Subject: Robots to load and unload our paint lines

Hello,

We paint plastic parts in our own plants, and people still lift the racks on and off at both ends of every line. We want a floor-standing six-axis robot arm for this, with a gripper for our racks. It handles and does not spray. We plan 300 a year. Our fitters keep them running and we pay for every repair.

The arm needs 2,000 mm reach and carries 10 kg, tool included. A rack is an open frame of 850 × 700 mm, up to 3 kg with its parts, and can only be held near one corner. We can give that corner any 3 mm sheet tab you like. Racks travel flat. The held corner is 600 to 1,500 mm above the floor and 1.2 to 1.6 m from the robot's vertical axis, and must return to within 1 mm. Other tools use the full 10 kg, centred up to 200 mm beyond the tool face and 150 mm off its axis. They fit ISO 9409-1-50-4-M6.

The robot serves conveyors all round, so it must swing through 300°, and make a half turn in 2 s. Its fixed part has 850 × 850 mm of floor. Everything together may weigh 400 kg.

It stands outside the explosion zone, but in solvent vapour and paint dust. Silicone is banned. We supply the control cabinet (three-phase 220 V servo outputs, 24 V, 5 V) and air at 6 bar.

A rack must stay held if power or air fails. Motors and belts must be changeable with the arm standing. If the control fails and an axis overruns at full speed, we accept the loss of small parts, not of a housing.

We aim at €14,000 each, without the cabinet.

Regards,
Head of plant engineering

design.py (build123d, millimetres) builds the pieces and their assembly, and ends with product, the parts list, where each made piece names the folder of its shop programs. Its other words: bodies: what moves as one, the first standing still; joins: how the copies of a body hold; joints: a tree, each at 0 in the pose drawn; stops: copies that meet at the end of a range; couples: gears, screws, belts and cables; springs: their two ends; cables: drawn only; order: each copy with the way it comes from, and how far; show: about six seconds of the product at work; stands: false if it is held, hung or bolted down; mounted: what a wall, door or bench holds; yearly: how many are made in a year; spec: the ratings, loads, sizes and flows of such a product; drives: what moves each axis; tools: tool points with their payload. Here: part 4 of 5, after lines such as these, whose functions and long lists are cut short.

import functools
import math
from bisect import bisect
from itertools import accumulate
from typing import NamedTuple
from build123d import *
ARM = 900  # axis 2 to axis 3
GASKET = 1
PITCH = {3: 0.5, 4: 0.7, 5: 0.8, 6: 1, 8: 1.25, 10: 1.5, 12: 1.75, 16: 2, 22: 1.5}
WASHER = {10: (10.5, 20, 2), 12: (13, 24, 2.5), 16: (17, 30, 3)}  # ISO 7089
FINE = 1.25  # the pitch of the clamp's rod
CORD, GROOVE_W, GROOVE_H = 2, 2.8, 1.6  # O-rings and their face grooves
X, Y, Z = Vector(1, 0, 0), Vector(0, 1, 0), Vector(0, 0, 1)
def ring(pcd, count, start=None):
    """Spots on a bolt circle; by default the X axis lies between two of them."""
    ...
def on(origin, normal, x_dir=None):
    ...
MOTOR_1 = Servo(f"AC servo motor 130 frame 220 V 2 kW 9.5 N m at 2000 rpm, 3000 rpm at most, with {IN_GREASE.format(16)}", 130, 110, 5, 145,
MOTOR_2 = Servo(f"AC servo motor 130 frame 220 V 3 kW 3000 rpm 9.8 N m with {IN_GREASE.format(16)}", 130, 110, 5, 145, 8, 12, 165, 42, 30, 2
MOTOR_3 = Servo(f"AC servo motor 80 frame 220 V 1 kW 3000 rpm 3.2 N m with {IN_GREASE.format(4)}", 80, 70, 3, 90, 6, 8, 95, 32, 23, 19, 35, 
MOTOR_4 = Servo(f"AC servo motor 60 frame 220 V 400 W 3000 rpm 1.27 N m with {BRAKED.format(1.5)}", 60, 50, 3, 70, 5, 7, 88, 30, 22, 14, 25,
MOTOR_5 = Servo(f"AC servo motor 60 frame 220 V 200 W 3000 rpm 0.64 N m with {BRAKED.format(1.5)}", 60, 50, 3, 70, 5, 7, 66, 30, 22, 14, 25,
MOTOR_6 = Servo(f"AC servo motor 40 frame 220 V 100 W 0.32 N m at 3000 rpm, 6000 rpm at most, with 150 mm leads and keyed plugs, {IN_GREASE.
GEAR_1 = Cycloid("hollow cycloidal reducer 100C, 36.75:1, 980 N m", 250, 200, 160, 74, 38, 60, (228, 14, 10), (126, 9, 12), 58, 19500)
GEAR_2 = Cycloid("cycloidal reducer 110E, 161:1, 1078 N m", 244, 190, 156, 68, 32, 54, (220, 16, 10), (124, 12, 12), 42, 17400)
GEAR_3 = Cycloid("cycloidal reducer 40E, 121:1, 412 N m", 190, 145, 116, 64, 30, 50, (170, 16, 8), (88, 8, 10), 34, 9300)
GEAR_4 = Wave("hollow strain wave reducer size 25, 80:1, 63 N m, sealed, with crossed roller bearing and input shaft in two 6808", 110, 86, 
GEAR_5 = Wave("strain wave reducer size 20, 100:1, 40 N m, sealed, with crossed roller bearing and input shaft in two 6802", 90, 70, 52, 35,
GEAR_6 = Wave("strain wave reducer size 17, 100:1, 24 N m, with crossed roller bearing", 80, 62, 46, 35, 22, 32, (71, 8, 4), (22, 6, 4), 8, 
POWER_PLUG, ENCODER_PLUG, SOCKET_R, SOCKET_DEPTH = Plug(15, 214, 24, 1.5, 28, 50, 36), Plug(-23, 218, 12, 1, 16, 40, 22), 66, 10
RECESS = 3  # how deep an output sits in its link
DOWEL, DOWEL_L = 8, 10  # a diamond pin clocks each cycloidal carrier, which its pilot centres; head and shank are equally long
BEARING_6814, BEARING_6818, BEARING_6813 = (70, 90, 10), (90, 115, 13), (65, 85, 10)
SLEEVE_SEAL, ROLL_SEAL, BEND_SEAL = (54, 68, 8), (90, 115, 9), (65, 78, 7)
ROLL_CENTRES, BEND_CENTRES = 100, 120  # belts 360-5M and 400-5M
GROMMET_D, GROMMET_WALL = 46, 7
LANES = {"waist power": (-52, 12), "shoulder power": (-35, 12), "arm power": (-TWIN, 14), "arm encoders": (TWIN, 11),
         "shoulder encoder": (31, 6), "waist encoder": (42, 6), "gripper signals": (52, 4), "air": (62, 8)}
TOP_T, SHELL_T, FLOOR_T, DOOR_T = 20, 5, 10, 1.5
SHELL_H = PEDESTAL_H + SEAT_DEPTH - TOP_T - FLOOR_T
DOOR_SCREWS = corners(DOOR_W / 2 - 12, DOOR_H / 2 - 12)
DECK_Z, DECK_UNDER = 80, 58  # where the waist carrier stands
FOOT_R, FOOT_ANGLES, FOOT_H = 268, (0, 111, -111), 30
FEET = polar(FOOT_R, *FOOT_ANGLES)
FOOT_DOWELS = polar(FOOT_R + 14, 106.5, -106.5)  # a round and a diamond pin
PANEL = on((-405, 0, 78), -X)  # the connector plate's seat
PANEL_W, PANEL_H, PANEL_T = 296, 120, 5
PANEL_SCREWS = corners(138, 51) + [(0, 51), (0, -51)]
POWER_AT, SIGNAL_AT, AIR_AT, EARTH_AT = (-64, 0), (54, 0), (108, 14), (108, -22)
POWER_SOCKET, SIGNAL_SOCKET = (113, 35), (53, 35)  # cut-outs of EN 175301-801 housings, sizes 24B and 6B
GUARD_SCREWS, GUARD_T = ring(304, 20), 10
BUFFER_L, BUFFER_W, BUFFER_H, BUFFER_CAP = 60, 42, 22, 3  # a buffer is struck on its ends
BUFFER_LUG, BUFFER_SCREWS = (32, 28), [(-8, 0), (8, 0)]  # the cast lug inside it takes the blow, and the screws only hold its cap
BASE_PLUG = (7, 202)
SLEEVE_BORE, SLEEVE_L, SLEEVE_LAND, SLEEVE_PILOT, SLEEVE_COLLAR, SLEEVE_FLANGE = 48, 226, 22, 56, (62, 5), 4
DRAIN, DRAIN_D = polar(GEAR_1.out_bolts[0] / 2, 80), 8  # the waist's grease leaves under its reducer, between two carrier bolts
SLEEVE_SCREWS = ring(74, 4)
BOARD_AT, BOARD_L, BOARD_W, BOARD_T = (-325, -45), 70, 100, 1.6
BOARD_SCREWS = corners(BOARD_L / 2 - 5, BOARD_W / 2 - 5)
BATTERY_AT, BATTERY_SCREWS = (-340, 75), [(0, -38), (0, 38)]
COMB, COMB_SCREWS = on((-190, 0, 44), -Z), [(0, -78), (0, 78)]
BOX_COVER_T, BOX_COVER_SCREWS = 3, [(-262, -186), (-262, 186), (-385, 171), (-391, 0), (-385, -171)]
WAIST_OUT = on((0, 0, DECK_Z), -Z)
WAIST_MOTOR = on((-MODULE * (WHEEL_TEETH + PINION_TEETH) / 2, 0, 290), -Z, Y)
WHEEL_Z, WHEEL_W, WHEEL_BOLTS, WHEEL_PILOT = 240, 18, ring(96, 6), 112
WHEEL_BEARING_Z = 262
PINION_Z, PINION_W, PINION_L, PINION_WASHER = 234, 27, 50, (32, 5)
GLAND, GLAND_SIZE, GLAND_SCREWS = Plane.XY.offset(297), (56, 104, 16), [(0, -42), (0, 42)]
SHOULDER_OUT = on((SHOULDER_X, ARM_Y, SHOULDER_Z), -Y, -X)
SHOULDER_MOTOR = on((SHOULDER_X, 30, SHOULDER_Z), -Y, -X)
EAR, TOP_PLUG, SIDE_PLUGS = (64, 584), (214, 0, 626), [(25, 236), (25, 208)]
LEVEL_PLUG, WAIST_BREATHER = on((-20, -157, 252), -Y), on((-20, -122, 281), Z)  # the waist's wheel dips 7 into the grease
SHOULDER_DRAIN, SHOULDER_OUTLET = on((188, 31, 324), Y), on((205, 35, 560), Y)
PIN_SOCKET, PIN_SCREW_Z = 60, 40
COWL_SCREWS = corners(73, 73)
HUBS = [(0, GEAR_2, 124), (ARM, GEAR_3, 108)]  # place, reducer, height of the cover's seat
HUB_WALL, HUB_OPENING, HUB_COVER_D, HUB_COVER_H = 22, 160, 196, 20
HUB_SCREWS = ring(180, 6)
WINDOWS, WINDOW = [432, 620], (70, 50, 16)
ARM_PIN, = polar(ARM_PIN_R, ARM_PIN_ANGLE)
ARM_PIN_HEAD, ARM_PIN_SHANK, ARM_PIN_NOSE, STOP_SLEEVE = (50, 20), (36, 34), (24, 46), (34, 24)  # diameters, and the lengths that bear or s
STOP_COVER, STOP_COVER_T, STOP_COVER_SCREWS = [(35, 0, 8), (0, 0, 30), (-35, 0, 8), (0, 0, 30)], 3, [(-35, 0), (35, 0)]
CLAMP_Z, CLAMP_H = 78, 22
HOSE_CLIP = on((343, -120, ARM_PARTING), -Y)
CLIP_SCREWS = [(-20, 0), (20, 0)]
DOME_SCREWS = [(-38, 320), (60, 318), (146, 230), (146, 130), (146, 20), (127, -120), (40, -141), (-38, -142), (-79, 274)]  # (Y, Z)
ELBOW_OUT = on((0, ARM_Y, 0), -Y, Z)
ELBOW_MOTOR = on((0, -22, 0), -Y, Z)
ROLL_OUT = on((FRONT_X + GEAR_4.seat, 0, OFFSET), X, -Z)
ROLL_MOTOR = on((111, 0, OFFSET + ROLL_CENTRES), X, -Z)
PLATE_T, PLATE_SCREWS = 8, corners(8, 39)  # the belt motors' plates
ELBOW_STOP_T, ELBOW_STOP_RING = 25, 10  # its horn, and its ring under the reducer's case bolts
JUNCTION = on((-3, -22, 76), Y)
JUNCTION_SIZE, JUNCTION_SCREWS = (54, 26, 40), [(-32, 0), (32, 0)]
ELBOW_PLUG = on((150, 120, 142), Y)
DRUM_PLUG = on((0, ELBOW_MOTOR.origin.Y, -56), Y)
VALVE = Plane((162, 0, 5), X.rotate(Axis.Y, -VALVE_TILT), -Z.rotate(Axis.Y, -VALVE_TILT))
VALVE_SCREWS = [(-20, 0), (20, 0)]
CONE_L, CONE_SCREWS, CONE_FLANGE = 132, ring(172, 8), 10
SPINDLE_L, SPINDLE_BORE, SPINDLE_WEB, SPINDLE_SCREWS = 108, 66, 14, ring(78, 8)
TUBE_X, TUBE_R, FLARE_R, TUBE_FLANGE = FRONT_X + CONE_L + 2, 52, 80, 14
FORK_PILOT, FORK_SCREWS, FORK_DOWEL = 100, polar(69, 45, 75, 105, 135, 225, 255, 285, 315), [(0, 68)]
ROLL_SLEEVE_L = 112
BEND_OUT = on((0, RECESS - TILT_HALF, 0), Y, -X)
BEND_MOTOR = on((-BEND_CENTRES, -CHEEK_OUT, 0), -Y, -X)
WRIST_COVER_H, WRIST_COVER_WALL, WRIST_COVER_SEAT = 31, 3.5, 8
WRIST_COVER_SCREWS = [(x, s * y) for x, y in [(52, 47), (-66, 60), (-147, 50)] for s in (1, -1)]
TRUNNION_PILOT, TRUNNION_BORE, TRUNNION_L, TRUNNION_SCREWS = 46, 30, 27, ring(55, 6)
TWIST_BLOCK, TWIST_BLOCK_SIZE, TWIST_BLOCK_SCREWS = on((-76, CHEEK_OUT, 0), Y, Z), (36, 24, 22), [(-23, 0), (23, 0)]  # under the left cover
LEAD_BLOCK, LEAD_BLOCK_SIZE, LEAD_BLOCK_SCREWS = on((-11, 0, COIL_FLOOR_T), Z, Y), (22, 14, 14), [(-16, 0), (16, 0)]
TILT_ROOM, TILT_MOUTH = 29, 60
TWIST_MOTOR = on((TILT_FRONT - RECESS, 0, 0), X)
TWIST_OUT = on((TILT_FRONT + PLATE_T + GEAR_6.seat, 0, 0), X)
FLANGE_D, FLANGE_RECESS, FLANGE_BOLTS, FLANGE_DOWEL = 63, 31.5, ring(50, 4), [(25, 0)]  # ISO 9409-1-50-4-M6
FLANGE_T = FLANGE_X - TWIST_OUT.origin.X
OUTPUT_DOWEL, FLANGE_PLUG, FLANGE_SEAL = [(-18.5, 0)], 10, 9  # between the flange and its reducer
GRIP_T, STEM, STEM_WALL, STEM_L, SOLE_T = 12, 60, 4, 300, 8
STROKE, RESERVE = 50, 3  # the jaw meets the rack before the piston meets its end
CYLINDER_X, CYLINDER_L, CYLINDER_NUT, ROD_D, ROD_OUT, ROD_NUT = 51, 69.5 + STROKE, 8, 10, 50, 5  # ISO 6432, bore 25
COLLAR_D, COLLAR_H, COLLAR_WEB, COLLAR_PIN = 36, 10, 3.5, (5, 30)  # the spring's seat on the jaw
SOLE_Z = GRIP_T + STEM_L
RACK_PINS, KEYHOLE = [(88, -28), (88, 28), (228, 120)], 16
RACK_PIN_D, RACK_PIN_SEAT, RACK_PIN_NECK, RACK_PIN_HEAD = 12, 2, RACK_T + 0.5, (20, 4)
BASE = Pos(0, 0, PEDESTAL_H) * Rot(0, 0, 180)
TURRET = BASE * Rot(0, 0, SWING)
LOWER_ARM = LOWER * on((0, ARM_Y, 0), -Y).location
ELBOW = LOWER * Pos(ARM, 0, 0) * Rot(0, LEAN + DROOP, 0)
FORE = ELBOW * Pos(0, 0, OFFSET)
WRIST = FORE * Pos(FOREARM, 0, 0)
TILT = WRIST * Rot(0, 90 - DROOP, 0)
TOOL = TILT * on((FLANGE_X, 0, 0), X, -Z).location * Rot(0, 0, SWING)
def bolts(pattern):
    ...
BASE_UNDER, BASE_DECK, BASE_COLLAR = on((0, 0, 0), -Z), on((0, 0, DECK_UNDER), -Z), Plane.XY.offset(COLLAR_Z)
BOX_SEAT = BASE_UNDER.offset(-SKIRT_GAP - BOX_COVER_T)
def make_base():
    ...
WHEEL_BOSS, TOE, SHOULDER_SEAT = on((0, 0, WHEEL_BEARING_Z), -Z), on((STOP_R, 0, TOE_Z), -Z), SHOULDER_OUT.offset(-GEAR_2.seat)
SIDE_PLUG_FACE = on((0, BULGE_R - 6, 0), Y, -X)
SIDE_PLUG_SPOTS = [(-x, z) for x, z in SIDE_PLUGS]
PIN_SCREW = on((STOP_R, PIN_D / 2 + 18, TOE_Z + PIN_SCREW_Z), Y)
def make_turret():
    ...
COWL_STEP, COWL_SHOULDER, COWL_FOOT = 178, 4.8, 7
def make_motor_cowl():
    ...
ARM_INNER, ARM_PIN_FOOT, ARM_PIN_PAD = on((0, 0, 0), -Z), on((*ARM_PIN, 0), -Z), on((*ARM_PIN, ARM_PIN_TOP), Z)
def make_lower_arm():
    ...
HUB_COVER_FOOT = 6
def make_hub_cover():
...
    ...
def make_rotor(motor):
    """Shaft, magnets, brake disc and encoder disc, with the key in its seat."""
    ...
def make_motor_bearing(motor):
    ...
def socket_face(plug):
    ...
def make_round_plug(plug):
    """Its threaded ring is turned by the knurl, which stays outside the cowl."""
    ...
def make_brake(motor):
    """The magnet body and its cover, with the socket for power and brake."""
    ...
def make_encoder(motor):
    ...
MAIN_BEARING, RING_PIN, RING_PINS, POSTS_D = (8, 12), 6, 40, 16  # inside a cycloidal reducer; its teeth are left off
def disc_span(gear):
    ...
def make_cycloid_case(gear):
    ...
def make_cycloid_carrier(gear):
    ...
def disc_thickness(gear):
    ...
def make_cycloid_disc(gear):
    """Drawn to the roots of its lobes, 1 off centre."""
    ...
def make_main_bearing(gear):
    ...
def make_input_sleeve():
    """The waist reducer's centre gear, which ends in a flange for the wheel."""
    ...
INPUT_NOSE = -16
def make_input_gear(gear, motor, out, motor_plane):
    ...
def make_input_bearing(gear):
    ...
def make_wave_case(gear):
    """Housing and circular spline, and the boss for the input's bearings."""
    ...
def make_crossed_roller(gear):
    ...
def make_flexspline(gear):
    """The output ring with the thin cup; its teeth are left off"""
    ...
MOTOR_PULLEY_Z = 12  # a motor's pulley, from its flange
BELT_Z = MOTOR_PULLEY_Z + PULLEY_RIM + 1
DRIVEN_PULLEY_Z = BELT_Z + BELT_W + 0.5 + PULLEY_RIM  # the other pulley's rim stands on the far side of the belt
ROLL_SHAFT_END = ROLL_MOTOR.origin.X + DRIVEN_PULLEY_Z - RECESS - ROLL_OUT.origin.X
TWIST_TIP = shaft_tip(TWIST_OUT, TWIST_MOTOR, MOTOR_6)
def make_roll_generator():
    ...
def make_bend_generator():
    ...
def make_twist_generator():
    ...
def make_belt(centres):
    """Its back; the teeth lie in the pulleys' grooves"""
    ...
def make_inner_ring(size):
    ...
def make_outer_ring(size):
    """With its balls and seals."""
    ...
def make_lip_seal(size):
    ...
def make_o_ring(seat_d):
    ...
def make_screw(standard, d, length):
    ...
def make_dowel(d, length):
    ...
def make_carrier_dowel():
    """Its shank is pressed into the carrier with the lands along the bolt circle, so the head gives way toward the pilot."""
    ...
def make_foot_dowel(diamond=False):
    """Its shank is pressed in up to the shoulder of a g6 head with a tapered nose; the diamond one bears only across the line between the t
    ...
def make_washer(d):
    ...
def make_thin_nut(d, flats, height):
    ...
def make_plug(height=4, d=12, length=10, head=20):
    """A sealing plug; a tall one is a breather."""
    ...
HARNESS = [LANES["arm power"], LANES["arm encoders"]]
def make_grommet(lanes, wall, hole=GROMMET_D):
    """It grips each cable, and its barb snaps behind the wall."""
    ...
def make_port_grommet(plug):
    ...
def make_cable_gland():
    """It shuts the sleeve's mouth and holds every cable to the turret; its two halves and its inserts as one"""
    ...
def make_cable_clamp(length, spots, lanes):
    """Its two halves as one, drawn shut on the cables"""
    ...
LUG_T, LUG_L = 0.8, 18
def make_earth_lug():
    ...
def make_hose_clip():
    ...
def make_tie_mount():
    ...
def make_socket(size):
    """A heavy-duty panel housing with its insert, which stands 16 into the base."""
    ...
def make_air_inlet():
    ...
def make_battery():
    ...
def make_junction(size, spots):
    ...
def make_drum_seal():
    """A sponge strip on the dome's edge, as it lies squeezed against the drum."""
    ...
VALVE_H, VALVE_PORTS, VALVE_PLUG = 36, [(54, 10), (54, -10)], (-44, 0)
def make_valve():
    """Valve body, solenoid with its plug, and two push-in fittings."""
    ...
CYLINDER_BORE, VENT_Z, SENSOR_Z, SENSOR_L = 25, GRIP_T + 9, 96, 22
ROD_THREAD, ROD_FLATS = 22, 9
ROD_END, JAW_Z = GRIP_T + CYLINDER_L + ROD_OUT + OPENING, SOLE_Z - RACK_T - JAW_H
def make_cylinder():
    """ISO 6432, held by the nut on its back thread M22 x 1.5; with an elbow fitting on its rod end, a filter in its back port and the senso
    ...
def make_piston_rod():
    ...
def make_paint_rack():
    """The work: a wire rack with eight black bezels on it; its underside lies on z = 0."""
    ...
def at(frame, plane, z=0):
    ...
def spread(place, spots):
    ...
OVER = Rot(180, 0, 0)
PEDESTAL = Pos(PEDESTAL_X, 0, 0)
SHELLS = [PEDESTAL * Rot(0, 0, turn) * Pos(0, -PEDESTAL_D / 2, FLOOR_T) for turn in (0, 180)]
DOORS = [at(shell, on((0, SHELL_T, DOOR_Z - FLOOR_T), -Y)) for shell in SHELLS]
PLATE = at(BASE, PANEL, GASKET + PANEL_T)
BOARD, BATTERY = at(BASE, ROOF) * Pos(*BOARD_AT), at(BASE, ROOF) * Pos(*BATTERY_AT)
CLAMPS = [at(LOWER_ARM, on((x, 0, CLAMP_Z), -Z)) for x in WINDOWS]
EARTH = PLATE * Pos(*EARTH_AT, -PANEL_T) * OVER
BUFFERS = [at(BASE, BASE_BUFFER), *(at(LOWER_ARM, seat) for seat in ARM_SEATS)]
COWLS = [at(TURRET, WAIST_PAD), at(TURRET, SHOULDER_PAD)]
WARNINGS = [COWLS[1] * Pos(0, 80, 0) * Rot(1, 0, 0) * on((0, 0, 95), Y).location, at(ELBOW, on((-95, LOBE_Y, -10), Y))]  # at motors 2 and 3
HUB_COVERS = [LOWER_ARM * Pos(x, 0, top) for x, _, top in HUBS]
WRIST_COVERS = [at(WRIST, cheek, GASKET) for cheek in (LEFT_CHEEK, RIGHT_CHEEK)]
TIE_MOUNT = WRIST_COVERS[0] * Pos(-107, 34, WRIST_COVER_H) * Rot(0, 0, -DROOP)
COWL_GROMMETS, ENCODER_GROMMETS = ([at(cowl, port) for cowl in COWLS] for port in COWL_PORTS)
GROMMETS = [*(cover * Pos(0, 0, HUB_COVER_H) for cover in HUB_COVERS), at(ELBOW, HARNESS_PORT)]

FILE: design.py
# The waist's grease, 2.7 l, goes in at the turret's side up to the level plug, and out through the reducer at the drain under the deck, which is reached from inside the pedestal.
# The shoulder's, 1.5 l, goes in at the hub and through the reducer until it shows at the outlet over the motor; the plug under the motor drains it. Both have air and a breather above them.
# The elbow's goes in at the hub, and out at the plug beside its motor.
PLUGS = [*spread(at(TURRET, SIDE_PLUG_FACE), SIDE_PLUG_SPOTS), at(TURRET, LEVEL_PLUG), *(LOWER_ARM * Pos(x, 0, HUB_WALL) for x, _, _ in HUBS), at(ELBOW, DRUM_PLUG),
         *spread(at(BASE, BASE_DECK), DRAIN), at(TURRET, SHOULDER_DRAIN)]
BREATHERS = [TURRET * Pos(TOP_PLUG), at(TURRET, WAIST_BREATHER)]
DRY_PLUGS = [BASE * Pos(*BASE_PLUG, 103), at(ELBOW, ELBOW_PLUG)]
M1, M2, M3, M4 = at(TURRET, WAIST_MOTOR), at(TURRET, SHOULDER_MOTOR), at(ELBOW, ELBOW_MOTOR), at(ELBOW, ROLL_MOTOR)
M5, M6 = at(WRIST, BEND_MOTOR), at(TILT, TWIST_MOTOR)
POWER_PLUGS, ENCODER_PLUGS = ([at(motor, socket_face(plug)) for motor in (M1, M2)] for plug in (POWER_PLUG, ENCODER_PLUG))
R1, R2, R3, R4, R5, R6 = at(TURRET, WAIST_OUT), at(TURRET, SHOULDER_OUT), at(ELBOW, ELBOW_OUT), at(ELBOW, ROLL_OUT), at(WRIST, BEND_OUT), at(TILT, TWIST_OUT)
C1, C2, C3, C5, C6 = at(BASE, WAIST_OUT), LOWER_ARM, LOWER_ARM * Pos(ARM, 0, 0), at(TILT, BEND_OUT), TOOL * Pos(0, 0, -FLANGE_T)  # the outputs, turned with their links
CENTRE_WHEEL = TURRET * Pos(0, 0, WHEEL_Z)
WAIST_PINION = TURRET * Pos(WAIST_MOTOR.origin.X, 0, PINION_Z) * Rot(0, 0, 90)
PULLEYS = [M4 * Pos(0, 0, MOTOR_PULLEY_Z), M5 * Pos(0, 0, MOTOR_PULLEY_Z), M5 * Pos(-BEND_CENTRES, 0, DRIVEN_PULLEY_Z) * OVER]
ROLL_PULLEY = M4 * Pos(ROLL_CENTRES, 0, DRIVEN_PULLEY_Z) * OVER
CONE, TUBE = at(ELBOW, FRONT), at(FORE, on((TUBE_X, 0, 0), X))
ROLL_SPINDLE = at(FORE, on((SPINDLE_X, 0, 0), X))
STOP_COVER_SEAT, ELBOW_STOP = at(LOWER_ARM, ARM_PIN_PAD), at(ELBOW, on(ELBOW_OUT.offset(-GEAR_3.face).origin, -Y))
COIL = at(TILT, TILT_LEFT, TRUNNION_L)
RACK = TOOL * Pos(0, 0, SOLE_Z) * OVER
CYLINDER = TOOL * Pos(CYLINDER_X, 0, 0)


def motor_bearings(place, motor):
    return [place * Pos(0, 0, z) for z in (-2 - motor_bearing_size(motor)[2], -motor.stator)]


def main_bearings(place, gear):
    return [place * Pos(0, 0, z) for z in (-11 - MAIN_BEARING[1], disc_span(gear)[0] - 2 - MAIN_BEARING[1])]


def discs(place, gear):
    return [place * Pos(0, 0, disc_span(gear)[0] + k * (disc_thickness(gear) + 1)) * Rot(0, 0, 180 * k) for k in (0, 1)]


def case_heads(place, gear):
    return spread(place * Pos(0, 0, -gear.face), bolts(gear.case_bolts))


def motor_heads(place, motor):
    return spread(place * Pos(0, 0, -motor.flange) * OVER, ring(motor.pcd, 4))


def buffer_heads(places):
    return [head for place in places for head in spread(place * Pos(0, 0, BUFFER_H + BUFFER_CAP), BUFFER_SCREWS)]


def hub_heads(place, gear, washers=1):
    return spread(place * Pos(0, 0, HUB_WALL + washers * WASHER[gear.out_bolts[2]][2]), bolts(gear.out_bolts))


def set_screw(place, hole, bore, length):
    return [at(place, hole.at, bore / 2 + length + hole.at.origin.X)]


# Every screw and nut on a part that turns or shakes is set with medium threadlocker.
CAP, DOMED, SET = "ISO4762", "ISO7380", "ISO4026"
SCREWS = {  # name: standard, thread, length, body, places
    "Door screw": (DOMED, 5, 8, "base", [head for door in DOORS for head in spread(door * Pos(0, 0, DOOR_T), DOOR_SCREWS)]),
    "Foot bolt": (CAP, 16, 50, "base", spread(BASE * Pos(0, 0, FOOT_H + WASHER[16][2]), FEET)),
    "Guard screw": (CAP, 6, 20, "base", spread(at(BASE, BASE_COLLAR, GUARD_T), GUARD_SCREWS)),
    "Waist carrier bolt": (CAP, 12, 40, "base", spread(at(BASE, BASE_DECK), bolts(GEAR_1.out_bolts))),
    "Sleeve screw": (CAP, 4, 12, "base", spread(at(BASE, BASE_DECK, GASKET + SLEEVE_FLANGE), SLEEVE_SCREWS)),
    "Panel screw": (DOMED, 5, 12, "base", spread(PLATE, PANEL_SCREWS)),
    "Socket screw": (CAP, 4, 8, "base", spread(PLATE * Pos(0, 0, 4), PANEL_CUTS[0].spots)),
    "Earth screw": (CAP, 5, 12, "base", spread(PLATE, [EARTH_AT])),
    "Board screw": (CAP, 3, 8, "base", spread(BOARD * Pos(0, 0, BOARD_T), BOARD_SCREWS)),
    "Battery screw": (CAP, 3, 8, "base", spread(BATTERY * Pos(0, 0, 3), BATTERY_SCREWS)),
    "Comb screw": (CAP, 5, 30, "base", spread(at(BASE, COMB, CLAMP_H), COMB_SCREWS)),
    "Box cover screw": (DOMED, 5, 10, "base", spread(at(BASE, BOX_SEAT, BOX_COVER_T), BOX_COVER_SCREWS)),
    "Base buffer screw": (DOMED, 6, 12, "base", buffer_heads(BUFFERS[:1])),
    "Waist case bolt": (CAP, 10, 40, "turret", case_heads(R1, GEAR_1)),
    "Waist motor screw": (CAP, 8, 25, "turret", motor_heads(M1, MOTOR_1)),
    "Waist cowl screw": (CAP, 5, 14, "turret", spread(COWLS[0] * Pos(0, 0, COWL_FOOT), COWL_SCREWS)),
    "Stop pin screw": (CAP, 8, 30, "turret", [at(TURRET, PIN_SCREW)]),
    "Gland screw": (CAP, 4, 25, "turret", spread(at(TURRET, GLAND, GLAND_SIZE[2]), GLAND_SCREWS)),
    "Shoulder case bolt": (CAP, 10, 40, "turret", case_heads(R2, GEAR_2)),
    "Shoulder motor screw": (CAP, 8, 25, "turret", motor_heads(M2, MOTOR_2)),
    "Shoulder cowl screw": (CAP, 5, 14, "turret", spread(COWLS[1] * Pos(0, 0, COWL_FOOT), COWL_SCREWS)),
    "Wheel screw": (CAP, 6, 18, "waist input", spread(CENTRE_WHEEL * Pos(0, 0, WHEEL_W - 7), WHEEL_BOLTS)),
    "Pinion screw": (CAP, 8, 20, "waist rotor", [WAIST_PINION * Pos(0, 0, -PINION_WASHER[1]) * OVER]),
    "Shoulder input screw": (CAP, 8, 80, "shoulder rotor", [R2 * Pos(0, 0, INPUT_NOSE)]),
    "Shoulder carrier bolt": (CAP, 12, 40, "lower arm", hub_heads(C2, GEAR_2)),
    "Elbow carrier bolt": (CAP, 10, 40, "lower arm", hub_heads(C3, GEAR_3)),
    "Hub cover screw": (DOMED, 5, 16, "lower arm", [head for cover in HUB_COVERS for head in spread(cover * Pos(0, 0, HUB_COVER_FOOT), HUB_SCREWS)]),
    "Arm buffer screw": (DOMED, 6, 12, "lower arm", buffer_heads(BUFFERS[1:])),
    "Shoulder pin screw": (DOMED, 6, 12, "lower arm", [STOP_COVER_SEAT * Pos(0, 0, STOP_COVER_T)]),
    "Stop cover screw": (DOMED, 5, 10, "lower arm", spread(STOP_COVER_SEAT * Pos(0, 0, STOP_COVER_T), STOP_COVER_SCREWS)),
    "Arm clamp screw": (CAP, 5, 30, "lower arm", [clamp * Pos(0, 0, CLAMP_H) for clamp in CLAMPS]),
    "Clip screw": (DOMED, 4, 10, "lower arm", spread(at(LOWER_ARM, HOSE_CLIP, 4), CLIP_SCREWS)),
    "Elbow case bolt": (CAP, 8, 45, "elbow", case_heads(R3 * Pos(0, 0, ELBOW_STOP_RING), GEAR_3)),
    "Elbow motor screw": (CAP, 6, 18, "elbow", motor_heads(M3, MOTOR_3)),
    "Junction screw": (CAP, 4, 12, "elbow", spread(at(ELBOW, JUNCTION, 4), JUNCTION_SCREWS)),
    "Roll case screw": (CAP, 4, 20, "elbow", case_heads(R4, GEAR_4)),
    "Roll motor screw": (CAP, 5, 14, "elbow", motor_heads(M4, MOTOR_4)),
    "Roll plate screw": (CAP, 4, 16, "elbow", spread(M4 * OVER, PLATE_SCREWS)),
    "Cone screw": (CAP, 6, 20, "elbow", spread(CONE * Pos(0, 0, CONE_FLANGE), CONE_SCREWS)),
    "Dome screw": (CAP, 5, 20, "elbow", spread(at(ELBOW, SEAM_FRONT), DOME_SCREWS)),
    "Valve screw": (CAP, 4, 45, "elbow", spread(at(ELBOW, VALVE, VALVE_H), VALVE_SCREWS)),
    "Elbow input screw": (CAP, 6, 45, "elbow rotor", [R3 * Pos(0, 0, INPUT_NOSE)]),
    "Roll set screw": (SET, 4, 12, "roll rotor", set_screw(PULLEYS[0], PULLEY_SET, MOTOR_4.shaft, 12)),
    "Hollow pulley screw": (CAP, 3, 16, "roll input", spread(ROLL_PULLEY * Pos(0, 0, PULLEY_L), HOLLOW_SCREWS)),
    "Spindle screw": (CAP, 6, 20, "forearm", spread(ROLL_SPINDLE * Pos(0, 0, SPINDLE_WEB), bolts(GEAR_4.out_bolts))),
    "Tube screw": (CAP, 6, 25, "forearm", spread(TUBE * Pos(0, 0, RECESS + TUBE_FLANGE), SPINDLE_SCREWS)),
    "Fork screw": (CAP, 5, 20, "forearm", spread(at(TUBE, TUBE_END, -12) * OVER, FORK_SCREWS)),
    "Bend case screw": (CAP, 4, 16, "forearm", spread(R5 * Pos(0, 0, -GEAR_5.seat) * OVER, bolts(GEAR_5.case_bolts))),
    "Bend motor screw": (CAP, 5, 14, "forearm", motor_heads(M5, MOTOR_5)),
    "Bend plate screw": (CAP, 4, 16, "forearm", spread(M5 * Pos(0, 0, PLATE_T), PLATE_SCREWS)),
    "Twist connector screw": (CAP, 4, 12, "forearm", spread(at(WRIST, TWIST_BLOCK, 4), TWIST_BLOCK_SCREWS)),
    "Left cover screw": (CAP, 4, 16, "forearm", spread(WRIST_COVERS[0] * Pos(0, 0, WRIST_COVER_SEAT), WRIST_COVER_SCREWS)),
    "Right cover screw": (CAP, 4, 16, "forearm", spread(WRIST_COVERS[1] * Pos(0, 0, WRIST_COVER_SEAT), WRIST_COVER_SCREWS)),
    "Bend motor set screw": (SET, 4, 12, "bend rotor", set_screw(PULLEYS[1], PULLEY_SET, MOTOR_5.shaft, 12)),
    "Bend input set screw": (SET, 4, 12, "bend input", set_screw(PULLEYS[2], PULLEY_SET, GEAR_5.hub, 12)),
    "Bend output screw": (CAP, 5, 16, "tilt", spread(at(TILT, on((0, -TILT_ROOM, 0), Y)), bolts(GEAR_5.out_bolts))),
    "Trunnion screw": (CAP, 4, 35, "tilt", spread(at(TILT, TILT_LEFT, TRUNNION_L), TRUNNION_SCREWS)),
    "Lead connector screw": (CAP, 4, 20, "tilt", spread(at(COIL, LEAD_BLOCK, 4), LEAD_BLOCK_SCREWS)),
    "Twist motor screw": (CAP, 4, 12, "tilt", motor_heads(M6, MOTOR_6)),
    "Twist case screw": (CAP, 4, 25, "tilt", case_heads(R6, GEAR_6)),
    "Twist input screw": (CAP, 3, 8, "twist rotor", [R6 * Pos(0, 0, TWIST_TIP + 3)]),
    "Flange screw": (CAP, 4, 16, "tool", spread(C6 * Pos(0, 0, FLANGE_WEB), bolts(GEAR_6.out_bolts))),
    "Gripper screw": (CAP, 6, 20, "tool", spread(TOOL * Pos(0, 0, GRIP_T), FLANGE_BOLTS)),
    "Rack pin screw": (DOMED, 6, 14, "tool", [pin * OVER for pin in spread(RACK * Pos(0, 0, -SOLE_T), RACK_PINS)]),
}
SUNK = GROOVE_H - CORD / 2  # an O-ring's middle, behind the face that it seals
O_RINGS = {  # name: the diameter that it lies round, places
    "Waist case O-ring": (GEAR_1.body, [R1 * Pos(0, 0, SUNK - GEAR_1.seat)]),
    "Waist carrier O-ring": (GEAR_1.bore + 8, [C1 * Pos(0, 0, -SUNK)]),
    "Drain O-ring": (12, spread(C1 * Pos(0, 0, -SUNK), DRAIN)),
    "Shoulder case O-ring": (GEAR_2.body, [R2 * Pos(0, 0, SUNK - GEAR_2.seat)]),
    "Shoulder carrier O-ring": (GEAR_2.bore + 8, [C2 * Pos(0, 0, -SUNK)]),
    "Elbow case O-ring": (GEAR_3.body, [R3 * Pos(0, 0, SUNK - GEAR_3.seat)]),
    "Elbow carrier O-ring": (GEAR_3.bore + 8, [C3 * Pos(0, 0, -SUNK)]),
    "Large motor O-ring": (MOTOR_1.pilot, [motor * Pos(0, 0, -SUNK) for motor in (M1, M2)]),
    "Elbow motor O-ring": (MOTOR_3.pilot, [M3 * Pos(0, 0, -SUNK)]),
    "Flange O-ring": (FLANGE_SEAL, [C6 * Pos(0, 0, -SUNK)]),
}


def placed(places, piece):
    return [place * piece for place in places]


def screws(name):
    return placed(SCREWS[name][4], make_screw(*SCREWS[name][:3]))


def o_rings(name):
    return placed(O_RINGS[name][1], make_o_ring(O_RINGS[name][0]))


if __name__ == "__main__":
    assembly = Compound(children=[
        PEDESTAL * make_floor_frame(),  # Floor frame-1
        *placed(SHELLS, make_pedestal_shell()),  # Pedestal shell
        *placed([door * Pos(0, 0, -SHELL_T) for door in DOORS], make_door_frame()),  # Door frame
        *placed(DOORS, make_door()),  # Door
        *screws("Door screw"),  # Door screw
        PEDESTAL * Pos(0, 0, FLOOR_T + SHELL_H) * make_pedestal_top(),  # Pedestal top-1
        BASE * Pos(*FOOT_DOWELS[0]) * make_foot_dowel(),  # Foot dowel-1
        BASE * Pos(*FOOT_DOWELS[1]) * make_foot_dowel(diamond=True),  # Diamond dowel-1
        BASE * make_base(),  # Base-1
        *placed(spread(BASE * Pos(0, 0, FOOT_H), FEET), make_washer(16)),  # Foot washer
        *screws("Foot bolt"),  # Foot bolt
        at(BASE, BASE_COLLAR) * make_guard_ring(),  # Guard ring-1
        *screws("Guard screw"),  # Guard screw
        *placed(BUFFERS, make_buffer()),  # Buffer
        *placed([buffer * Pos(0, 0, BUFFER_H) for buffer in BUFFERS], make_buffer_cap()),  # Buffer cap
        *screws("Base buffer screw"),  # Base buffer screw
        *placed(PLUGS, make_plug()),  # Grease plug
        *placed(DRY_PLUGS, make_plug()),  # Inspection plug
        at(BASE, PANEL) * make_connector_gasket(),  # Connector gasket-1
        at(BASE, PANEL, GASKET) * make_connector_plate(),  # Connector plate-1
        *screws("Panel screw"),  # Panel screw
        PLATE * Pos(*POWER_AT) * make_socket(POWER_SOCKET),  # Power socket-1
        PLATE * Pos(*SIGNAL_AT) * make_socket(SIGNAL_SOCKET),  # Signal socket-1
        *screws("Socket screw"),  # Socket screw
        PLATE * Pos(*AIR_AT) * make_air_inlet(),  # Air inlet-1
        PLATE * Pos(*AIR_AT, -PANEL_T - 6) * make_thin_nut(12, 18, 6),  # Air inlet nut-1
        *screws("Earth screw"),  # Earth screw
        EARTH * make_earth_lug(),  # Earth lug-1
        EARTH * Pos(0, 0, LUG_T) * make_thin_nut(5, 8, 2.7),  # Earth nut-1
        BOARD * make_encoder_board(),  # Encoder board-1
        *screws("Board screw"),  # Board screw
        BATTERY * make_battery(),  # Encoder battery-1
        *screws("Battery screw"),  # Battery screw
        at(BASE, BOX_SEAT) * make_box_cover(),  # Box cover-1
        *screws("Box cover screw"),  # Box cover screw
        at(BASE, COMB) * make_cable_clamp(176, COMB_SCREWS, LANES.values()),  # Cable comb-1
        *screws("Comb screw"),  # Comb screw
        at(BASE, BASE_DECK) * make_sleeve_gasket(),  # Sleeve gasket-1
        at(BASE, BASE_DECK, GASKET) * make_sleeve_flange(),  # Sleeve flange-1
        BASE * Pos(0, 0, DECK_UNDER) * make_waist_sleeve(),  # Waist sleeve-1
        BASE * Pos(0, 0, DECK_UNDER) * make_waist_liner(),  # Waist liner-1
        *screws("Sleeve screw"),  # Sleeve screw

        C1 * make_cycloid_carrier(GEAR_1),  # Waist carrier-1
        *placed(discs(C1, GEAR_1), make_cycloid_disc(GEAR_1)),  # Waist cycloid disc
        R1 * make_cycloid_case(GEAR_1),  # Waist reducer case-1
        *placed(main_bearings(R1, GEAR_1), make_main_bearing(GEAR_1)),  # Waist main bearing
        R1 * make_input_sleeve(),  # Waist input gear-1
        *placed([place * Pos(gear.out_bolts[0] / 2, 0, 0) * Rot(0, 0, 90) for place, gear in ((C1, GEAR_1), (C2, GEAR_2), (C3, GEAR_3))], make_carrier_dowel()),  # Carrier dowel
        *o_rings("Waist case O-ring"),  # Waist case O-ring
        *o_rings("Waist carrier O-ring"),  # Waist carrier O-ring
        *o_rings("Drain O-ring"),  # Drain O-ring
        *screws("Waist carrier bolt"),  # Waist carrier bolt
        *screws("Waist case bolt"),  # Waist case bolt
        CENTRE_WHEEL * make_centre_wheel(),  # Centre wheel-1
        *screws("Wheel screw"),  # Wheel screw
        TURRET * Pos(0, 0, WHEEL_BEARING_Z) * make_inner_ring(BEARING_6814),  # Wheel bearing inner ring-1
        TURRET * Pos(0, 0, WHEEL_BEARING_Z) * make_outer_ring(BEARING_6814),  # Wheel bearing outer ring-1
        TURRET * Pos(0, 0, WHEEL_BEARING_Z + BEARING_6814[2] + 2) * make_lip_seal(SLEEVE_SEAL),  # Sleeve seal-1
        TURRET * make_turret(),  # Turret-1
        at(TURRET, TOE, -PIN_SOCKET) * make_stop_pin(),  # Stop pin-1
        *screws("Stop pin screw"),  # Stop pin screw
        at(TURRET, GLAND) * make_cable_gland(),  # Cable gland-1
        *screws("Gland screw"),  # Gland screw
        *placed(BREATHERS, make_plug(24)),  # Breather
        at(TURRET, SHOULDER_OUTLET) * make_plug(),  # Outlet plug-1
        M1 * make_stator(MOTOR_1),  # Waist stator-1
        M1 * make_rotor(MOTOR_1),  # Waist rotor-1
        *placed(motor_bearings(M1, MOTOR_1), make_motor_bearing(MOTOR_1)),  # Waist motor bearing
        M1 * make_brake(MOTOR_1),  # Waist brake-1
        M1 * make_encoder(MOTOR_1),  # Waist encoder-1
        *o_rings("Large motor O-ring"),  # Large motor O-ring
        *screws("Waist motor screw"),  # Waist motor screw
        WAIST_PINION * make_waist_pinion(),  # Waist pinion-1
        WAIST_PINION * Pos(0, 0, -PINION_WASHER[1]) * make_pinion_washer(),  # Pinion washer-1
        *screws("Pinion screw"),  # Pinion screw
        *placed(COWLS, make_motor_cowl()),  # Motor cowl
        *placed([cowl * Pos(-80, 0, 0) * Rot(0, 1, 0) * on((0, 0, 95), -X).location for cowl in COWLS], make_rating_plate()),  # Rating plate
        *screws("Waist cowl screw"),  # Waist cowl screw
        *placed(COWL_GROMMETS, make_port_grommet(POWER_PLUG)),  # Cowl grommet
        *placed(ENCODER_GROMMETS, make_port_grommet(ENCODER_PLUG)),  # Encoder grommet
        *placed(POWER_PLUGS, make_round_plug(POWER_PLUG)),  # Motor plug
        *placed(ENCODER_PLUGS, make_round_plug(ENCODER_PLUG)),  # Encoder plug
        *placed(GROMMETS, make_grommet(HARNESS, GROMMET_WALL)),  # Grommet

        C2 * make_cycloid_carrier(GEAR_2),  # Shoulder carrier-1
        *placed(discs(C2, GEAR_2), make_cycloid_disc(GEAR_2)),  # Shoulder cycloid disc
        R2 * make_cycloid_case(GEAR_2),  # Shoulder reducer case-1
        *placed(main_bearings(R2, GEAR_2), make_main_bearing(GEAR_2)),  # Shoulder main bearing
        R2 * make_input_gear(GEAR_2, MOTOR_2, SHOULDER_OUT, SHOULDER_MOTOR),  # Shoulder input gear-1
        *o_rings("Shoulder case O-ring"),  # Shoulder case O-ring
        *o_rings("Shoulder carrier O-ring"),  # Shoulder carrier O-ring
        *screws("Shoulder case bolt"),  # Shoulder case bolt
        *screws("Shoulder input screw"),  # Shoulder input screw
        M2 * make_stator(MOTOR_2),  # Shoulder stator-1
        M2 * make_rotor(MOTOR_2),  # Shoulder rotor-1
        *placed(motor_bearings(M2, MOTOR_2), make_motor_bearing(MOTOR_2)),  # Shoulder motor bearing
        M2 * make_brake(MOTOR_2),  # Shoulder brake-1
        M2 * make_encoder(MOTOR_2),  # Shoulder encoder-1
        *screws("Shoulder motor screw"),  # Shoulder motor screw
        *screws("Shoulder cowl screw"),  # Shoulder cowl screw
        LOWER_ARM * make_lower_arm(),  # Lower arm-1
        *placed(hub_heads(C2, GEAR_2, 0), make_washer(12)),  # Shoulder washer
        *screws("Shoulder carrier bolt"),  # Shoulder carrier bolt
        *placed(HUB_COVERS, make_hub_cover()),  # Hub cover
        *screws("Hub cover screw"),  # Hub cover screw
        *placed(spread(at(LOWER_ARM, ARM_INNER), [(x, 0) for x in WINDOWS]), make_window_plug()),  # Window plug
        *screws("Arm buffer screw"),  # Arm buffer screw
        LOWER_ARM * Pos(*ARM_PIN) * make_shoulder_stop_pin(),  # Shoulder stop pin-1
        LOWER_ARM * Pos(*ARM_PIN, 1 - ARM_PIN_NOSE[1]) * make_stop_sleeve(),  # Stop sleeve-1
        STOP_COVER_SEAT * make_stop_cover(),  # Stop cover-1
        *screws("Shoulder pin screw"),  # Shoulder pin screw
        *screws("Stop cover screw"),  # Stop cover screw
        *placed(CLAMPS, make_cable_clamp(44, [(0, 0)], HARNESS)),  # Harness clamp
        *screws("Arm clamp screw"),  # Arm clamp screw
        at(LOWER_ARM, HOSE_CLIP) * make_hose_clip(),  # Hose clip-1
        *screws("Clip screw"),  # Clip screw

        C3 * make_cycloid_carrier(GEAR_3),  # Elbow carrier-1
        *placed(discs(C3, GEAR_3), make_cycloid_disc(GEAR_3)),  # Elbow cycloid disc
        R3 * make_cycloid_case(GEAR_3),  # Elbow reducer case-1
        *placed(main_bearings(R3, GEAR_3), make_main_bearing(GEAR_3)),  # Elbow main bearing
        R3 * make_input_gear(GEAR_3, MOTOR_3, ELBOW_OUT, ELBOW_MOTOR),  # Elbow input gear-1
        *o_rings("Elbow case O-ring"),  # Elbow case O-ring
        *o_rings("Elbow carrier O-ring"),  # Elbow carrier O-ring
        *placed(hub_heads(C3, GEAR_3, 0), make_washer(10)),  # Elbow washer
        *screws("Elbow carrier bolt"),  # Elbow carrier bolt
        ELBOW_STOP * make_elbow_stop(),  # Elbow stop-1
        *screws("Elbow case bolt"),  # Elbow case bolt
        *screws("Elbow input screw"),  # Elbow input screw
        M3 * make_stator(MOTOR_3),  # Elbow stator-1
        M3 * make_rotor(MOTOR_3),  # Elbow rotor-1
        *placed(motor_bearings(M3, MOTOR_3), make_motor_bearing(MOTOR_3)),  # Elbow motor bearing
        M3 * make_brake(MOTOR_3),  # Elbow brake-1
        M3 * make_encoder(MOTOR_3),  # Elbow encoder-1
        *o_rings("Elbow motor O-ring"),  # Elbow motor O-ring
        *screws("Elbow motor screw"),  # Elbow motor screw

        ELBOW * make_elbow_housing(),  # Elbow housing-1
        at(ELBOW, DOME_SEAM) * make_dome_gasket(),  # Dome gasket-1
        ELBOW * make_elbow_dome(),  # Elbow dome-1
        ELBOW * make_drum_seal(),  # Drum seal-1
        *screws("Dome screw"),  # Dome screw
        *placed(WARNINGS, make_warning_plate()),  # Warning plate
        at(ELBOW, JUNCTION) * make_junction(JUNCTION_SIZE, JUNCTION_SCREWS),  # Connector block-1
        *screws("Junction screw"),  # Junction screw
        at(ELBOW, VALVE) * make_valve(),  # Gripper valve-1
        *screws("Valve screw"),  # Valve screw

        R4 * make_wave_case(GEAR_4),  # Roll circular spline-1
        R4 * make_crossed_roller(GEAR_4),  # Roll output bearing-1
        R4 * make_flexspline(GEAR_4),  # Roll flexspline-1
        R4 * make_roll_generator(),  # Roll wave generator-1
        *placed([R4 * Pos(0, 0, z) for z in GEAR_4.bearing_z], make_input_bearing(GEAR_4)),  # Roll input bearing
        *screws("Roll case screw"),  # Roll case screw
        M4 * make_stator(MOTOR_4),  # Roll stator-1
        M4 * make_rotor(MOTOR_4),  # Roll rotor-1
        *placed(motor_bearings(M4, MOTOR_4), make_motor_bearing(MOTOR_4)),  # Roll motor bearing
        M4 * make_brake(MOTOR_4),  # Roll brake-1
        M4 * make_encoder(MOTOR_4),  # Roll encoder-1
        *placed([M4, M5], make_belt_motor_plate()),  # Belt motor plate
        *screws("Roll motor screw"),  # Roll motor screw
        *screws("Roll plate screw"),  # Roll plate screw
        *placed(PULLEYS, make_pulley()),  # Pulley
        *screws("Roll set screw"),  # Roll set screw
        ROLL_PULLEY * make_hollow_pulley(),  # Hollow pulley-1
        *screws("Hollow pulley screw"),  # Hollow pulley screw
        M4 * Pos(0, 0, BELT_Z) * make_belt(ROLL_CENTRES),  # Roll belt-1
        R4 * Pos(0, 0, -ROLL_SLEEVE_L) * make_roll_sleeve(),  # Roll sleeve-1
        ROLL_SPINDLE * make_roll_spindle(),  # Roll spindle-1
        *screws("Spindle screw"),  # Spindle screw
        CONE * make_forearm_cone(),  # Forearm cone-1
        *screws("Cone screw"),  # Cone screw
        CONE * Pos(0, 0, ROLL_BEARING_Z) * make_inner_ring(BEARING_6818),  # Nose bearing inner ring-1
        CONE * Pos(0, 0, ROLL_BEARING_Z) * make_outer_ring(BEARING_6818),  # Nose bearing outer ring-1
        CONE * Pos(0, 0, CONE_L - ROLL_SEAL[2]) * make_lip_seal(ROLL_SEAL),  # Nose seal-1
        TUBE * make_forearm_tube(),  # Forearm tube-1
        *screws("Tube screw"),  # Tube screw

        at(TUBE, TUBE_END, -6) * Pos(*FORK_DOWEL[0]) * make_dowel(5, 12),  # Fork dowel-1
        WRIST * make_wrist_fork(),  # Wrist fork-1
        *screws("Fork screw"),  # Fork screw
        R5 * make_wave_case(GEAR_5),  # Bend circular spline-1
        R5 * make_crossed_roller(GEAR_5),  # Bend output bearing-1
        C5 * make_flexspline(GEAR_5),  # Bend flexspline-1
        R5 * make_bend_generator(),  # Bend wave generator-1
        *placed([R5 * Pos(0, 0, z) for z in GEAR_5.bearing_z], make_input_bearing(GEAR_5)),  # Bend input bearing
        *screws("Bend case screw"),  # Bend case screw
        *screws("Bend output screw"),  # Bend output screw
        M5 * make_stator(MOTOR_5),  # Bend stator-1
        M5 * make_rotor(MOTOR_5),  # Bend rotor-1
        *placed(motor_bearings(M5, MOTOR_5), make_motor_bearing(MOTOR_5)),  # Bend motor bearing
        M5 * make_brake(MOTOR_5),  # Bend brake-1
        M5 * make_encoder(MOTOR_5),  # Bend encoder-1
        *screws("Bend motor screw"),  # Bend motor screw
        *screws("Bend plate screw"),  # Bend plate screw
        *screws("Bend motor set screw"),  # Bend motor set screw
        *screws("Bend input set screw"),  # Bend input set screw
        M5 * Pos(-BEND_CENTRES, 0, BELT_Z) * make_belt(BEND_CENTRES),  # Bend belt-1
        at(WRIST, LEFT_CHEEK, -BEARING_6813[2]) * make_inner_ring(BEARING_6813),  # Trunnion bearing inner ring-1
        at(WRIST, LEFT_CHEEK, -BEARING_6813[2]) * make_outer_ring(BEARING_6813),  # Trunnion bearing outer ring-1
        at(WRIST, LEFT_CHEEK, -BEARING_6813[2] - 2 - BEND_SEAL[2]) * make_lip_seal(BEND_SEAL),  # Trunnion seal-1
        at(TILT, TILT_LEFT) * make_trunnion(),  # Trunnion-1
        *screws("Trunnion screw"),  # Trunnion screw
        COIL * make_coil_hub(),  # Coil hub-1
        at(COIL, LEAD_BLOCK) * make_junction(LEAD_BLOCK_SIZE, LEAD_BLOCK_SCREWS),  # Lead connector-1
        *screws("Lead connector screw"),  # Lead connector screw
        at(WRIST, TWIST_BLOCK) * make_junction(TWIST_BLOCK_SIZE, TWIST_BLOCK_SCREWS),  # Twist connector-1
        *screws("Twist connector screw"),  # Twist connector screw
        *placed([cover * Pos(0, 0, -GASKET) for cover in WRIST_COVERS], make_wrist_gasket()),  # Wrist gasket
        *placed(WRIST_COVERS, make_wrist_cover()),  # Wrist cover
        *screws("Left cover screw"),  # Left cover screw
        *screws("Right cover screw"),  # Right cover screw
        TIE_MOUNT * make_tie_mount(),  # Tie mount-1

        TILT * make_tilt_body(),  # Tilt body-1
        at(TILT, TILT_NOSE) * make_twist_motor_plate(),  # Twist motor plate-1
        M6 * make_stator(MOTOR_6),  # Twist stator-1
        M6 * make_rotor(MOTOR_6),  # Twist rotor-1
        *placed(motor_bearings(M6, MOTOR_6), make_motor_bearing(MOTOR_6)),  # Twist motor bearing
        M6 * make_brake(MOTOR_6),  # Twist brake-1
        M6 * make_encoder(MOTOR_6),  # Twist encoder-1
        *screws("Twist motor screw"),  # Twist motor screw
        R6 * make_wave_case(GEAR_6),  # Twist circular spline-1
        R6 * make_crossed_roller(GEAR_6),  # Twist output bearing-1
        C6 * make_flexspline(GEAR_6),  # Twist flexspline-1
        R6 * make_twist_generator(),  # Twist wave generator-1
        *screws("Twist case screw"),  # Twist case screw
        *screws("Twist input screw"),  # Twist input screw
        C6 * Pos(*OUTPUT_DOWEL[0], -5) * make_dowel(4, 10),  # Flange dowel-1
        *o_rings("Flange O-ring"),  # Flange O-ring
        C6 * make_tool_flange(),  # Tool flange-1
        C6 * Pos(0, 0, FLANGE_WEB) * make_plug(3, FLANGE_PLUG, FLANGE_WEB - 0.5, 14),  # Flange plug-1
        *screws("Flange screw"),  # Flange screw

        TOOL * Pos(0, 0, -4) * make_centring_ring(),  # Centring ring-1
        TOOL * Pos(*FLANGE_DOWEL[0], -6) * make_dowel(6, 12),  # Tool dowel-1
        TOOL * make_gripper_plate(),  # Gripper plate-1
        TOOL * Pos(0, 0, GRIP_T) * make_gripper_stem(),  # Gripper stem-1
        TOOL * Pos(0, 0, SOLE_Z) * make_gripper_sole(),  # Gripper sole-1
        *screws("Gripper screw"),  # Gripper screw
        *placed(spread(RACK * Pos(0, 0, -RACK_PIN_SEAT), RACK_PINS), make_rack_pin()),  # Rack pin
        *screws("Rack pin screw"),  # Rack pin screw
        CYLINDER * make_cylinder(),  # Clamp cylinder-1
        CYLINDER * Pos(0, 0, -CYLINDER_NUT) * make_thin_nut(22, 27, CYLINDER_NUT),  # Cylinder nut-1
        CYLINDER * make_piston_rod(),  # Piston rod-1
        CYLINDER * Pos(0, 0, JAW_Z - ROD_NUT) * make_thin_nut(ROD_D, 17, ROD_NUT),  # Rod nut-1
        CYLINDER * Pos(0, 0, JAW_Z) * make_clamp_jaw(),  # Clamp jaw-1
        CYLINDER * Pos(0, 0, JAW_Z + COLLAR_SEAT) * make_spring_collar(),  # Spring collar-1
        at(CYLINDER, on((0, 0, JAW_Z + COLLAR_PIN_Z), X), -COLLAR_PIN[1] / 2) * make_dowel(*COLLAR_PIN),  # Collar pin-1
        CYLINDER * Pos(0, 0, SPRING_Z) * make_clamp_spring(),  # Clamp spring-1
        RACK * make_paint_rack(),  # Paint rack-1
    ])


# ================================================================ the product
def point(frame, *p):
    return [round(v, 3) for v in (frame * Pos(*p)).position]


def way(frame, *v):
    return [round(c, 6) for c in ((frame * Pos(*v)).position - frame.position).normalized()]


def copies(name, *numbers):
    return [f"{name}-{k}" for k in numbers or range(1, len(SCREWS[name][4]) + 1)]


def one(*names):
    return [f"{name}-1" for name in names]


# ---------------------------------------------------------------- pieces
WHITE, ZINC, BLACK = "#f1f0ec paint", "zinc steel", "blackened steel"
IRON, CAST_ALLOY, ALLOY, MILD, C45, GEAR_STEEL = "ductile iron", "aluminium A356", "aluminium 6061-T6", "mild steel S235", "steel C45", "case-hardening steel 16MnCr5"
MADE = [
    (IRON, WHITE, ["Base", "Turret"]),
    (CAST_ALLOY, WHITE, ["Motor cowl", "Lower arm", "Hub cover", "Elbow dome", "Forearm cone", "Forearm tube", "Wrist fork", "Wrist cover", "Tilt body"]),
    (f"{CAST_ALLOY}-T6", WHITE, ["Elbow housing"]),
    (MILD, WHITE, ["Floor frame", "Pedestal shell", "Door frame", "Pedestal top", "Guard ring", "Box cover", "Buffer cap", "Stop cover"]),
    ("steel DC01", "#9aa59f paint", ["Door"]),
    (MILD, ZINC, ["Connector plate", "Sleeve flange", "Pinion washer"]),
    (GEAR_STEEL, "steel", ["Centre wheel", "Waist pinion"]),
    ("alloy steel 42CrMo4", ZINC, ["Stop pin", "Shoulder stop pin"]),
    (C45, ZINC, ["Tool flange", "Centring ring", "Clamp jaw", "Spring collar", "Rack pin"]),
    (C45, BLACK, ["Waist sleeve", "Roll spindle", "Trunnion"]),
    ("stainless steel 304", "stainless steel", ["Clamp spring"]),
    (ALLOY, "aluminium", ["Pulley", "Hollow pulley", "Belt motor plate", "Twist motor plate", "Gripper plate", "Gripper stem", "Gripper sole"]),
    (ALLOY, WHITE, ["Elbow stop"]),
    ("aluminium 5052-H32", "aluminium", ["Rating plate"]),
    ("aluminium 5052-H32", "#f2b705 paint", ["Warning plate"]),
    ("acetal (POM)", "white plastic", ["Roll sleeve"]),
    ("PA12", "white plastic", ["Waist liner", "Coil hub"]),
    ("rubber NBR", "black rubber", ["Window plug", "Connector gasket", "Sleeve gasket", "Dome gasket", "Wrist gasket"]),
    ("rubber NBR", "#e4e2da rubber", ["Buffer"]),
    ("FR4", "green plastic", ["Encoder board"]),
]
MOTORS = {"Waist": MOTOR_1, "Shoulder": MOTOR_2, "Elbow": MOTOR_3, "Roll": MOTOR_4, "Bend": MOTOR_5, "Twist": MOTOR_6}
CYCLOIDS = {"Waist": GEAR_1, "Shoulder": GEAR_2, "Elbow": GEAR_3}
WAVES = {"Roll": GEAR_4, "Bend": GEAR_5, "Twist": GEAR_6}


def bought(name, material, finish, grams=None, threads=None):
    return {"bought": name, "material": material, "finish": finish, **({"grams": round(grams)} if grams else {}), **({"threads": threads} if threads else {})}


def threads(spots, d, z0, z1, male=False, pitch=0):
    return [{"male": male, "d": d, "pitch": pitch or PITCH[d], "from": [x, y, z0], "to": [x, y, z1]} for x, y in spots]


def socket_thread(m, plug):
    mouth, floor = (list(socket_face(plug).offset(z).origin) for z in (0, -SOCKET_DEPTH))
    return [{"male": False, "d": plug.thread, "pitch": plug.pitch, "from": mouth, "to": floor}] if m in (MOTOR_1, MOTOR_2) else None


def round_plug(name, plug, grams):
    return bought(name, "aluminium", "light grey paint", grams, threads([(0, 0)], plug.thread, 0, 1 - SOCKET_DEPTH, True, plug.pitch))


def motor_pieces(axis, m):
    end = threads([(0, 0)], m.end_screw, m.shaft_l, m.shaft_l - 2.5 * m.end_screw) if m.end_screw else None
    return {f"{axis} stator": bought(m.name, "steel", "black paint", 0.58 * m.grams), f"{axis} rotor": bought(m.name, "steel", "steel", 0.22 * m.grams, end),
            f"{axis} motor bearing": bought(m.name, "steel", "chrome", 0.015 * m.grams), f"{axis} brake": bought(m.name, "steel", "dark grey paint", 0.15 * m.grams, socket_thread(m, POWER_PLUG)),
            f"{axis} encoder": bought(m.name, "ABS", "#b02020 plastic", 0.02 * m.grams, socket_thread(m, ENCODER_PLUG))}


def cycloid_pieces(axis, g):
    wheel = threads(WHEEL_BOLTS, 6, DECK_Z - WHEEL_Z - RECESS, DECK_Z - WHEEL_Z - RECESS + 12) if g is GEAR_1 else None
    return {f"{axis} reducer case": bought(g.name, "steel", "light grey paint", 0.364 * g.grams), f"{axis} carrier": bought(g.name, "steel", "steel", (0.36 if wheel else 0.4) * g.grams, threads(bolts(g.out_bolts), g.out_bolts[2], 0, -22)),
            f"{axis} cycloid disc": bought(g.name, "steel", BLACK, 0.09 * g.grams), f"{axis} main bearing": bought(g.name, "steel", "chrome", 0.018 * g.grams),
            f"{axis} input gear": bought(g.name, "steel", "steel", (0.06 if wheel else 0.02) * g.grams, wheel)}


def wave_pieces(axis, g):
    pulley = threads(HOLLOW_SCREWS, 3, ROLL_SHAFT_END, ROLL_SHAFT_END + 9) if g is GEAR_4 else None
    bearings = {f"{axis} input bearing": bought(g.name, "steel", "chrome", 0.015 * g.grams)} if g.bearing else {}
    return {f"{axis} circular spline": bought(g.name, "steel", "steel", (0.445 if bearings else 0.475) * g.grams), f"{axis} output bearing": bought(g.name, "steel", "chrome", 0.045 * g.grams),
            f"{axis} flexspline": bought(g.name, "steel", "steel", 0.28 * g.grams, threads(bolts(g.out_bolts), g.out_bolts[2], 0, -13)),
            f"{axis} wave generator": bought(g.name, "steel", BLACK, 0.2 * g.grams, pulley), **bearings}


def bearing_pieces(name, number, size, grams):
    unit = "sealed ball bearing {} ({} x {} x {})".format(number, *size)
    return {f"{name} inner ring": bought(unit, "steel", "chrome", 0.3 * grams), f"{name} outer ring": bought(unit, "steel", "chrome", 0.7 * grams)}


def lip_seal(size):
    return bought("radial shaft seal {} x {} x {} FKM".format(*size), "rubber FKM", "#5a3a28 rubber")


CYLINDER_UNIT = f"pneumatic cylinder ISO 6432, bore {CYLINDER_BORE}, stroke {STROKE}, 6 bar, fed at its rod end, with a vent filter and a 24 V position sensor"
PIECES = {name: {"folder": name.lower().replace(" ", "_"), "material": material, "finish": finish} for material, finish, names in MADE for name in names}
PIECES["Clamp jaw"]["threads"] = threads([(0, 0)], ROD_D, 0, JAW_THREAD.depth, pitch=FINE)
PIECES |= {name: {"bought": f"{standard} M{d}x{length}", "finish": BLACK if d > 6 else ZINC} for name, (standard, d, length, _, _) in SCREWS.items()}
PIECES |= {name: {"bought": f"ORING {d + 2:g}x{CORD}", "material": "rubber FKM"} for name, (d, _) in O_RINGS.items()}
for axis in MOTORS:
    PIECES |= motor_pieces(axis, MOTORS[axis]) | (cycloid_pieces(axis, CYCLOIDS[axis]) if axis in CYCLOIDS else wave_pieces(axis, WAVES[axis]))
PIECES |= bearing_pieces("Wheel bearing", 6814, BEARING_6814, 135) | bearing_pieces("Nose bearing", 6818, BEARING_6818, 280) | bearing_pieces("Trunnion bearing", 6813, BEARING_6813, 125)
PIECES |= {
    "Foot dowel": bought("round locating pin, head 16 g6 with a tapered nose, shank 12 for pressing, hardened", "steel", "steel", 33),
    "Diamond dowel": bought("diamond locating pin, head 16 g6 with a tapered nose, shank 12 for pressing, hardened", "steel", "steel", 28),
    "Carrier dowel": bought(f"diamond locating pin, head {DOWEL} g6 with a tapered nose, shank {DOWEL} m6 for pressing, hardened", "steel", "steel", 7),
    "Fork dowel": {"bought": "ISO2338 5x12"},
    "Flange dowel": {"bought": "ISO2338 4x10"}, "Tool dowel": {"bought": "ISO2338 6x12"}, "Collar pin": {"bought": "ISO2338 {}x{}".format(*COLLAR_PIN)}, "Foot washer": {"bought": "ISO7089 M16"}, "Air inlet nut": {"bought": "ISO4035 M12"},
    "Shoulder washer": {"bought": "ISO7089 M12"}, "Elbow washer": {"bought": "ISO7089 M10"}, "Earth nut": {"bought": "ISO4035 M5"},
    "Earth lug": bought("ring cable lug M5 for 4 mm2", "copper", "chrome", 2),
    "Sleeve seal": lip_seal(SLEEVE_SEAL), "Nose seal": lip_seal(ROLL_SEAL), "Trunnion seal": lip_seal(BEND_SEAL),
    "Roll belt": bought("timing belt HTD 360-5M-9", "rubber CR", "black rubber", 12), "Bend belt": bought("timing belt HTD 400-5M-9", "rubber CR", "black rubber", 13),
    "Grease plug": bought("sealing plug M12 with hexagon socket", "steel", BLACK, 16, threads([(0, 0)], 12, 0, -10, True)),
    "Inspection plug": bought("sealing plug M12 with hexagon socket", "steel", BLACK, 16, threads([(0, 0)], 12, 0, -10, True)),
    "Outlet plug": bought("sealing plug M12 with hexagon socket", "steel", ZINC, 16, threads([(0, 0)], 12, 0, -10, True)),
    "Stop sleeve": bought("rubber hose, bore 22, wall 6, cut to length", "rubber NBR", "black rubber", 13),
    "Flange plug": bought("sealing plug M10 with hexagon socket and bonded seal", "steel", ZINC, 6, threads([(0, 0)], FLANGE_PLUG, 0, 0.5 - FLANGE_WEB, True)),
    "Breather": bought("breather plug M12", "steel", ZINC, 40, threads([(0, 0)], 12, 0, -10, True)),
    "Grommet": bought(f"split strain-relief grommet for a {GROMMET_D} mm hole, cables 14 and 11", "rubber NBR", "light grey rubber", 22),
    "Cowl grommet": bought(f"open grommet {POWER_PLUG.barrel} for a {POWER_PLUG.port} mm hole", "rubber NBR", "light grey rubber", 8),
    "Encoder grommet": bought(f"open grommet {ENCODER_PLUG.barrel} for a {ENCODER_PLUG.port} mm hole", "rubber NBR", "light grey rubber", 4),
    "Motor plug": round_plug("keyed round servo plug for power and brake, 630 V 50 A, with cable gland", POWER_PLUG, 95),
    "Encoder plug": round_plug("keyed round plug M12, 8 poles, shielded, with cable gland", ENCODER_PLUG, 25),
    "Cable gland": bought("split cable entry plate IP65 with gasket and eight strain-relief inserts", "PA6", "light grey plastic", 75),
    "Drum seal": bought("self-adhesive sponge strip 5 x 7, cut to length", "foam", "black rubber", 3),
    "Harness clamp": bought("twin clamp block for cables 14 and 11", "PP", "black plastic", 16),
    "Cable comb": bought("split strain-relief bar with eight inserts", "PP", "black plastic", 60),
    "Hose clip": bought("screw-on guide for an 8 mm hose and a 4 mm cable", "PA6", "black plastic", 9),
    "Tie mount": bought("self-adhesive tie mount with tie", "PA6", "white plastic", 3),
    "Power socket": bought("heavy-duty modular panel socket size 24B, 400 V, with earth: 6 poles 70 A, 3 poles 40 A, 24 poles 10 A", "aluminium", "grey paint", 520),
    "Signal socket": bought("heavy-duty panel socket size 6B, 24 poles, 250 V 10 A", "aluminium", "grey paint", 180),
    "Air inlet": bought("bulkhead push-in fitting M12 for 8 mm hose", "brass", "chrome", 25, threads([(0, 0)], 12, 0, -14, True)),
    "Encoder battery": bought("lithium encoder battery 3.6 V 2.7 Ah, not rechargeable, in screw-on holder", "ABS", "black plastic", 30),
    "Connector block": bought("keyed plug connector block for four servo axes, 400 V 25 A", "PA6", "dark grey plastic", 70),
    "Twist connector": bought("keyed plug connector block for one servo axis, 250 V 5 A, with strain relief", "PA6", "dark grey plastic", 20),
    "Lead connector": bought("keyed miniature connector block for one servo axis, 250 V 5 A", "PA6", "dark grey plastic", 8),
    "Gripper valve": bought("3/2 solenoid valve 24 V 2 W, normally closed, with plug and sensor input", "aluminium", "light grey paint", 260),  # air opens the clamp; without current or air, or with a torn hose, its spring keeps it shut
    "Clamp cylinder": bought(CYLINDER_UNIT, "stainless steel", "stainless steel", 210, threads([(0, 0)], 22, GRIP_T, -10, True)),
    "Cylinder nut": bought("mounting nut M22 x 1.5 for ISO 6432 cylinders", "steel", ZINC, 15, threads([(0, 0)], 22, 0, CYLINDER_NUT)),
    "Piston rod": bought(CYLINDER_UNIT, "stainless steel", "chrome", 110, threads([(0, 0)], ROD_D, ROD_END - ROD_THREAD, ROD_END, True, FINE)),
    "Rod nut": bought("thin nut ISO 8675 M10 x 1.25", "steel", ZINC, 7, threads([(0, 0)], ROD_D, 0, ROD_NUT, pitch=FINE)),
    "Paint rack": bought("paint rack with eight plastic bezels", "aluminium", "#23262b paint", 1700) | {"prop": True},
}


# ---------------------------------------------------------------- bodies, joints and couples
def motor_case(axis):
    return one(f"{axis} stator", f"{axis} brake", f"{axis} encoder") + copies(f"{axis} motor bearing", 1, 2)


def cycloid_case(axis):
    return one(f"{axis} reducer case", f"{axis} case O-ring") + copies(f"{axis} main bearing", 1, 2)


def cycloid_carrier(axis):
    return one(f"{axis} carrier", f"{axis} carrier O-ring") + copies(f"{axis} cycloid disc", 1, 2)


def wave_case(axis):
    return one(f"{axis} circular spline", f"{axis} output bearing") + [f"{axis} input bearing-{k}" for k, _ in enumerate(WAVES[axis].bearing_z, 1)]


ARM_RUBBERS, ARM_CAPS = (copies(name, *range(2, len(BUFFERS) + 1)) for name in ("Buffer", "Buffer cap"))
SHOULDER_WASHERS, ELBOW_WASHERS = (copies(f"{axis} washer", *range(1, CYCLOIDS[axis].out_bolts[1] + 1)) for axis in ("Shoulder", "Elbow"))
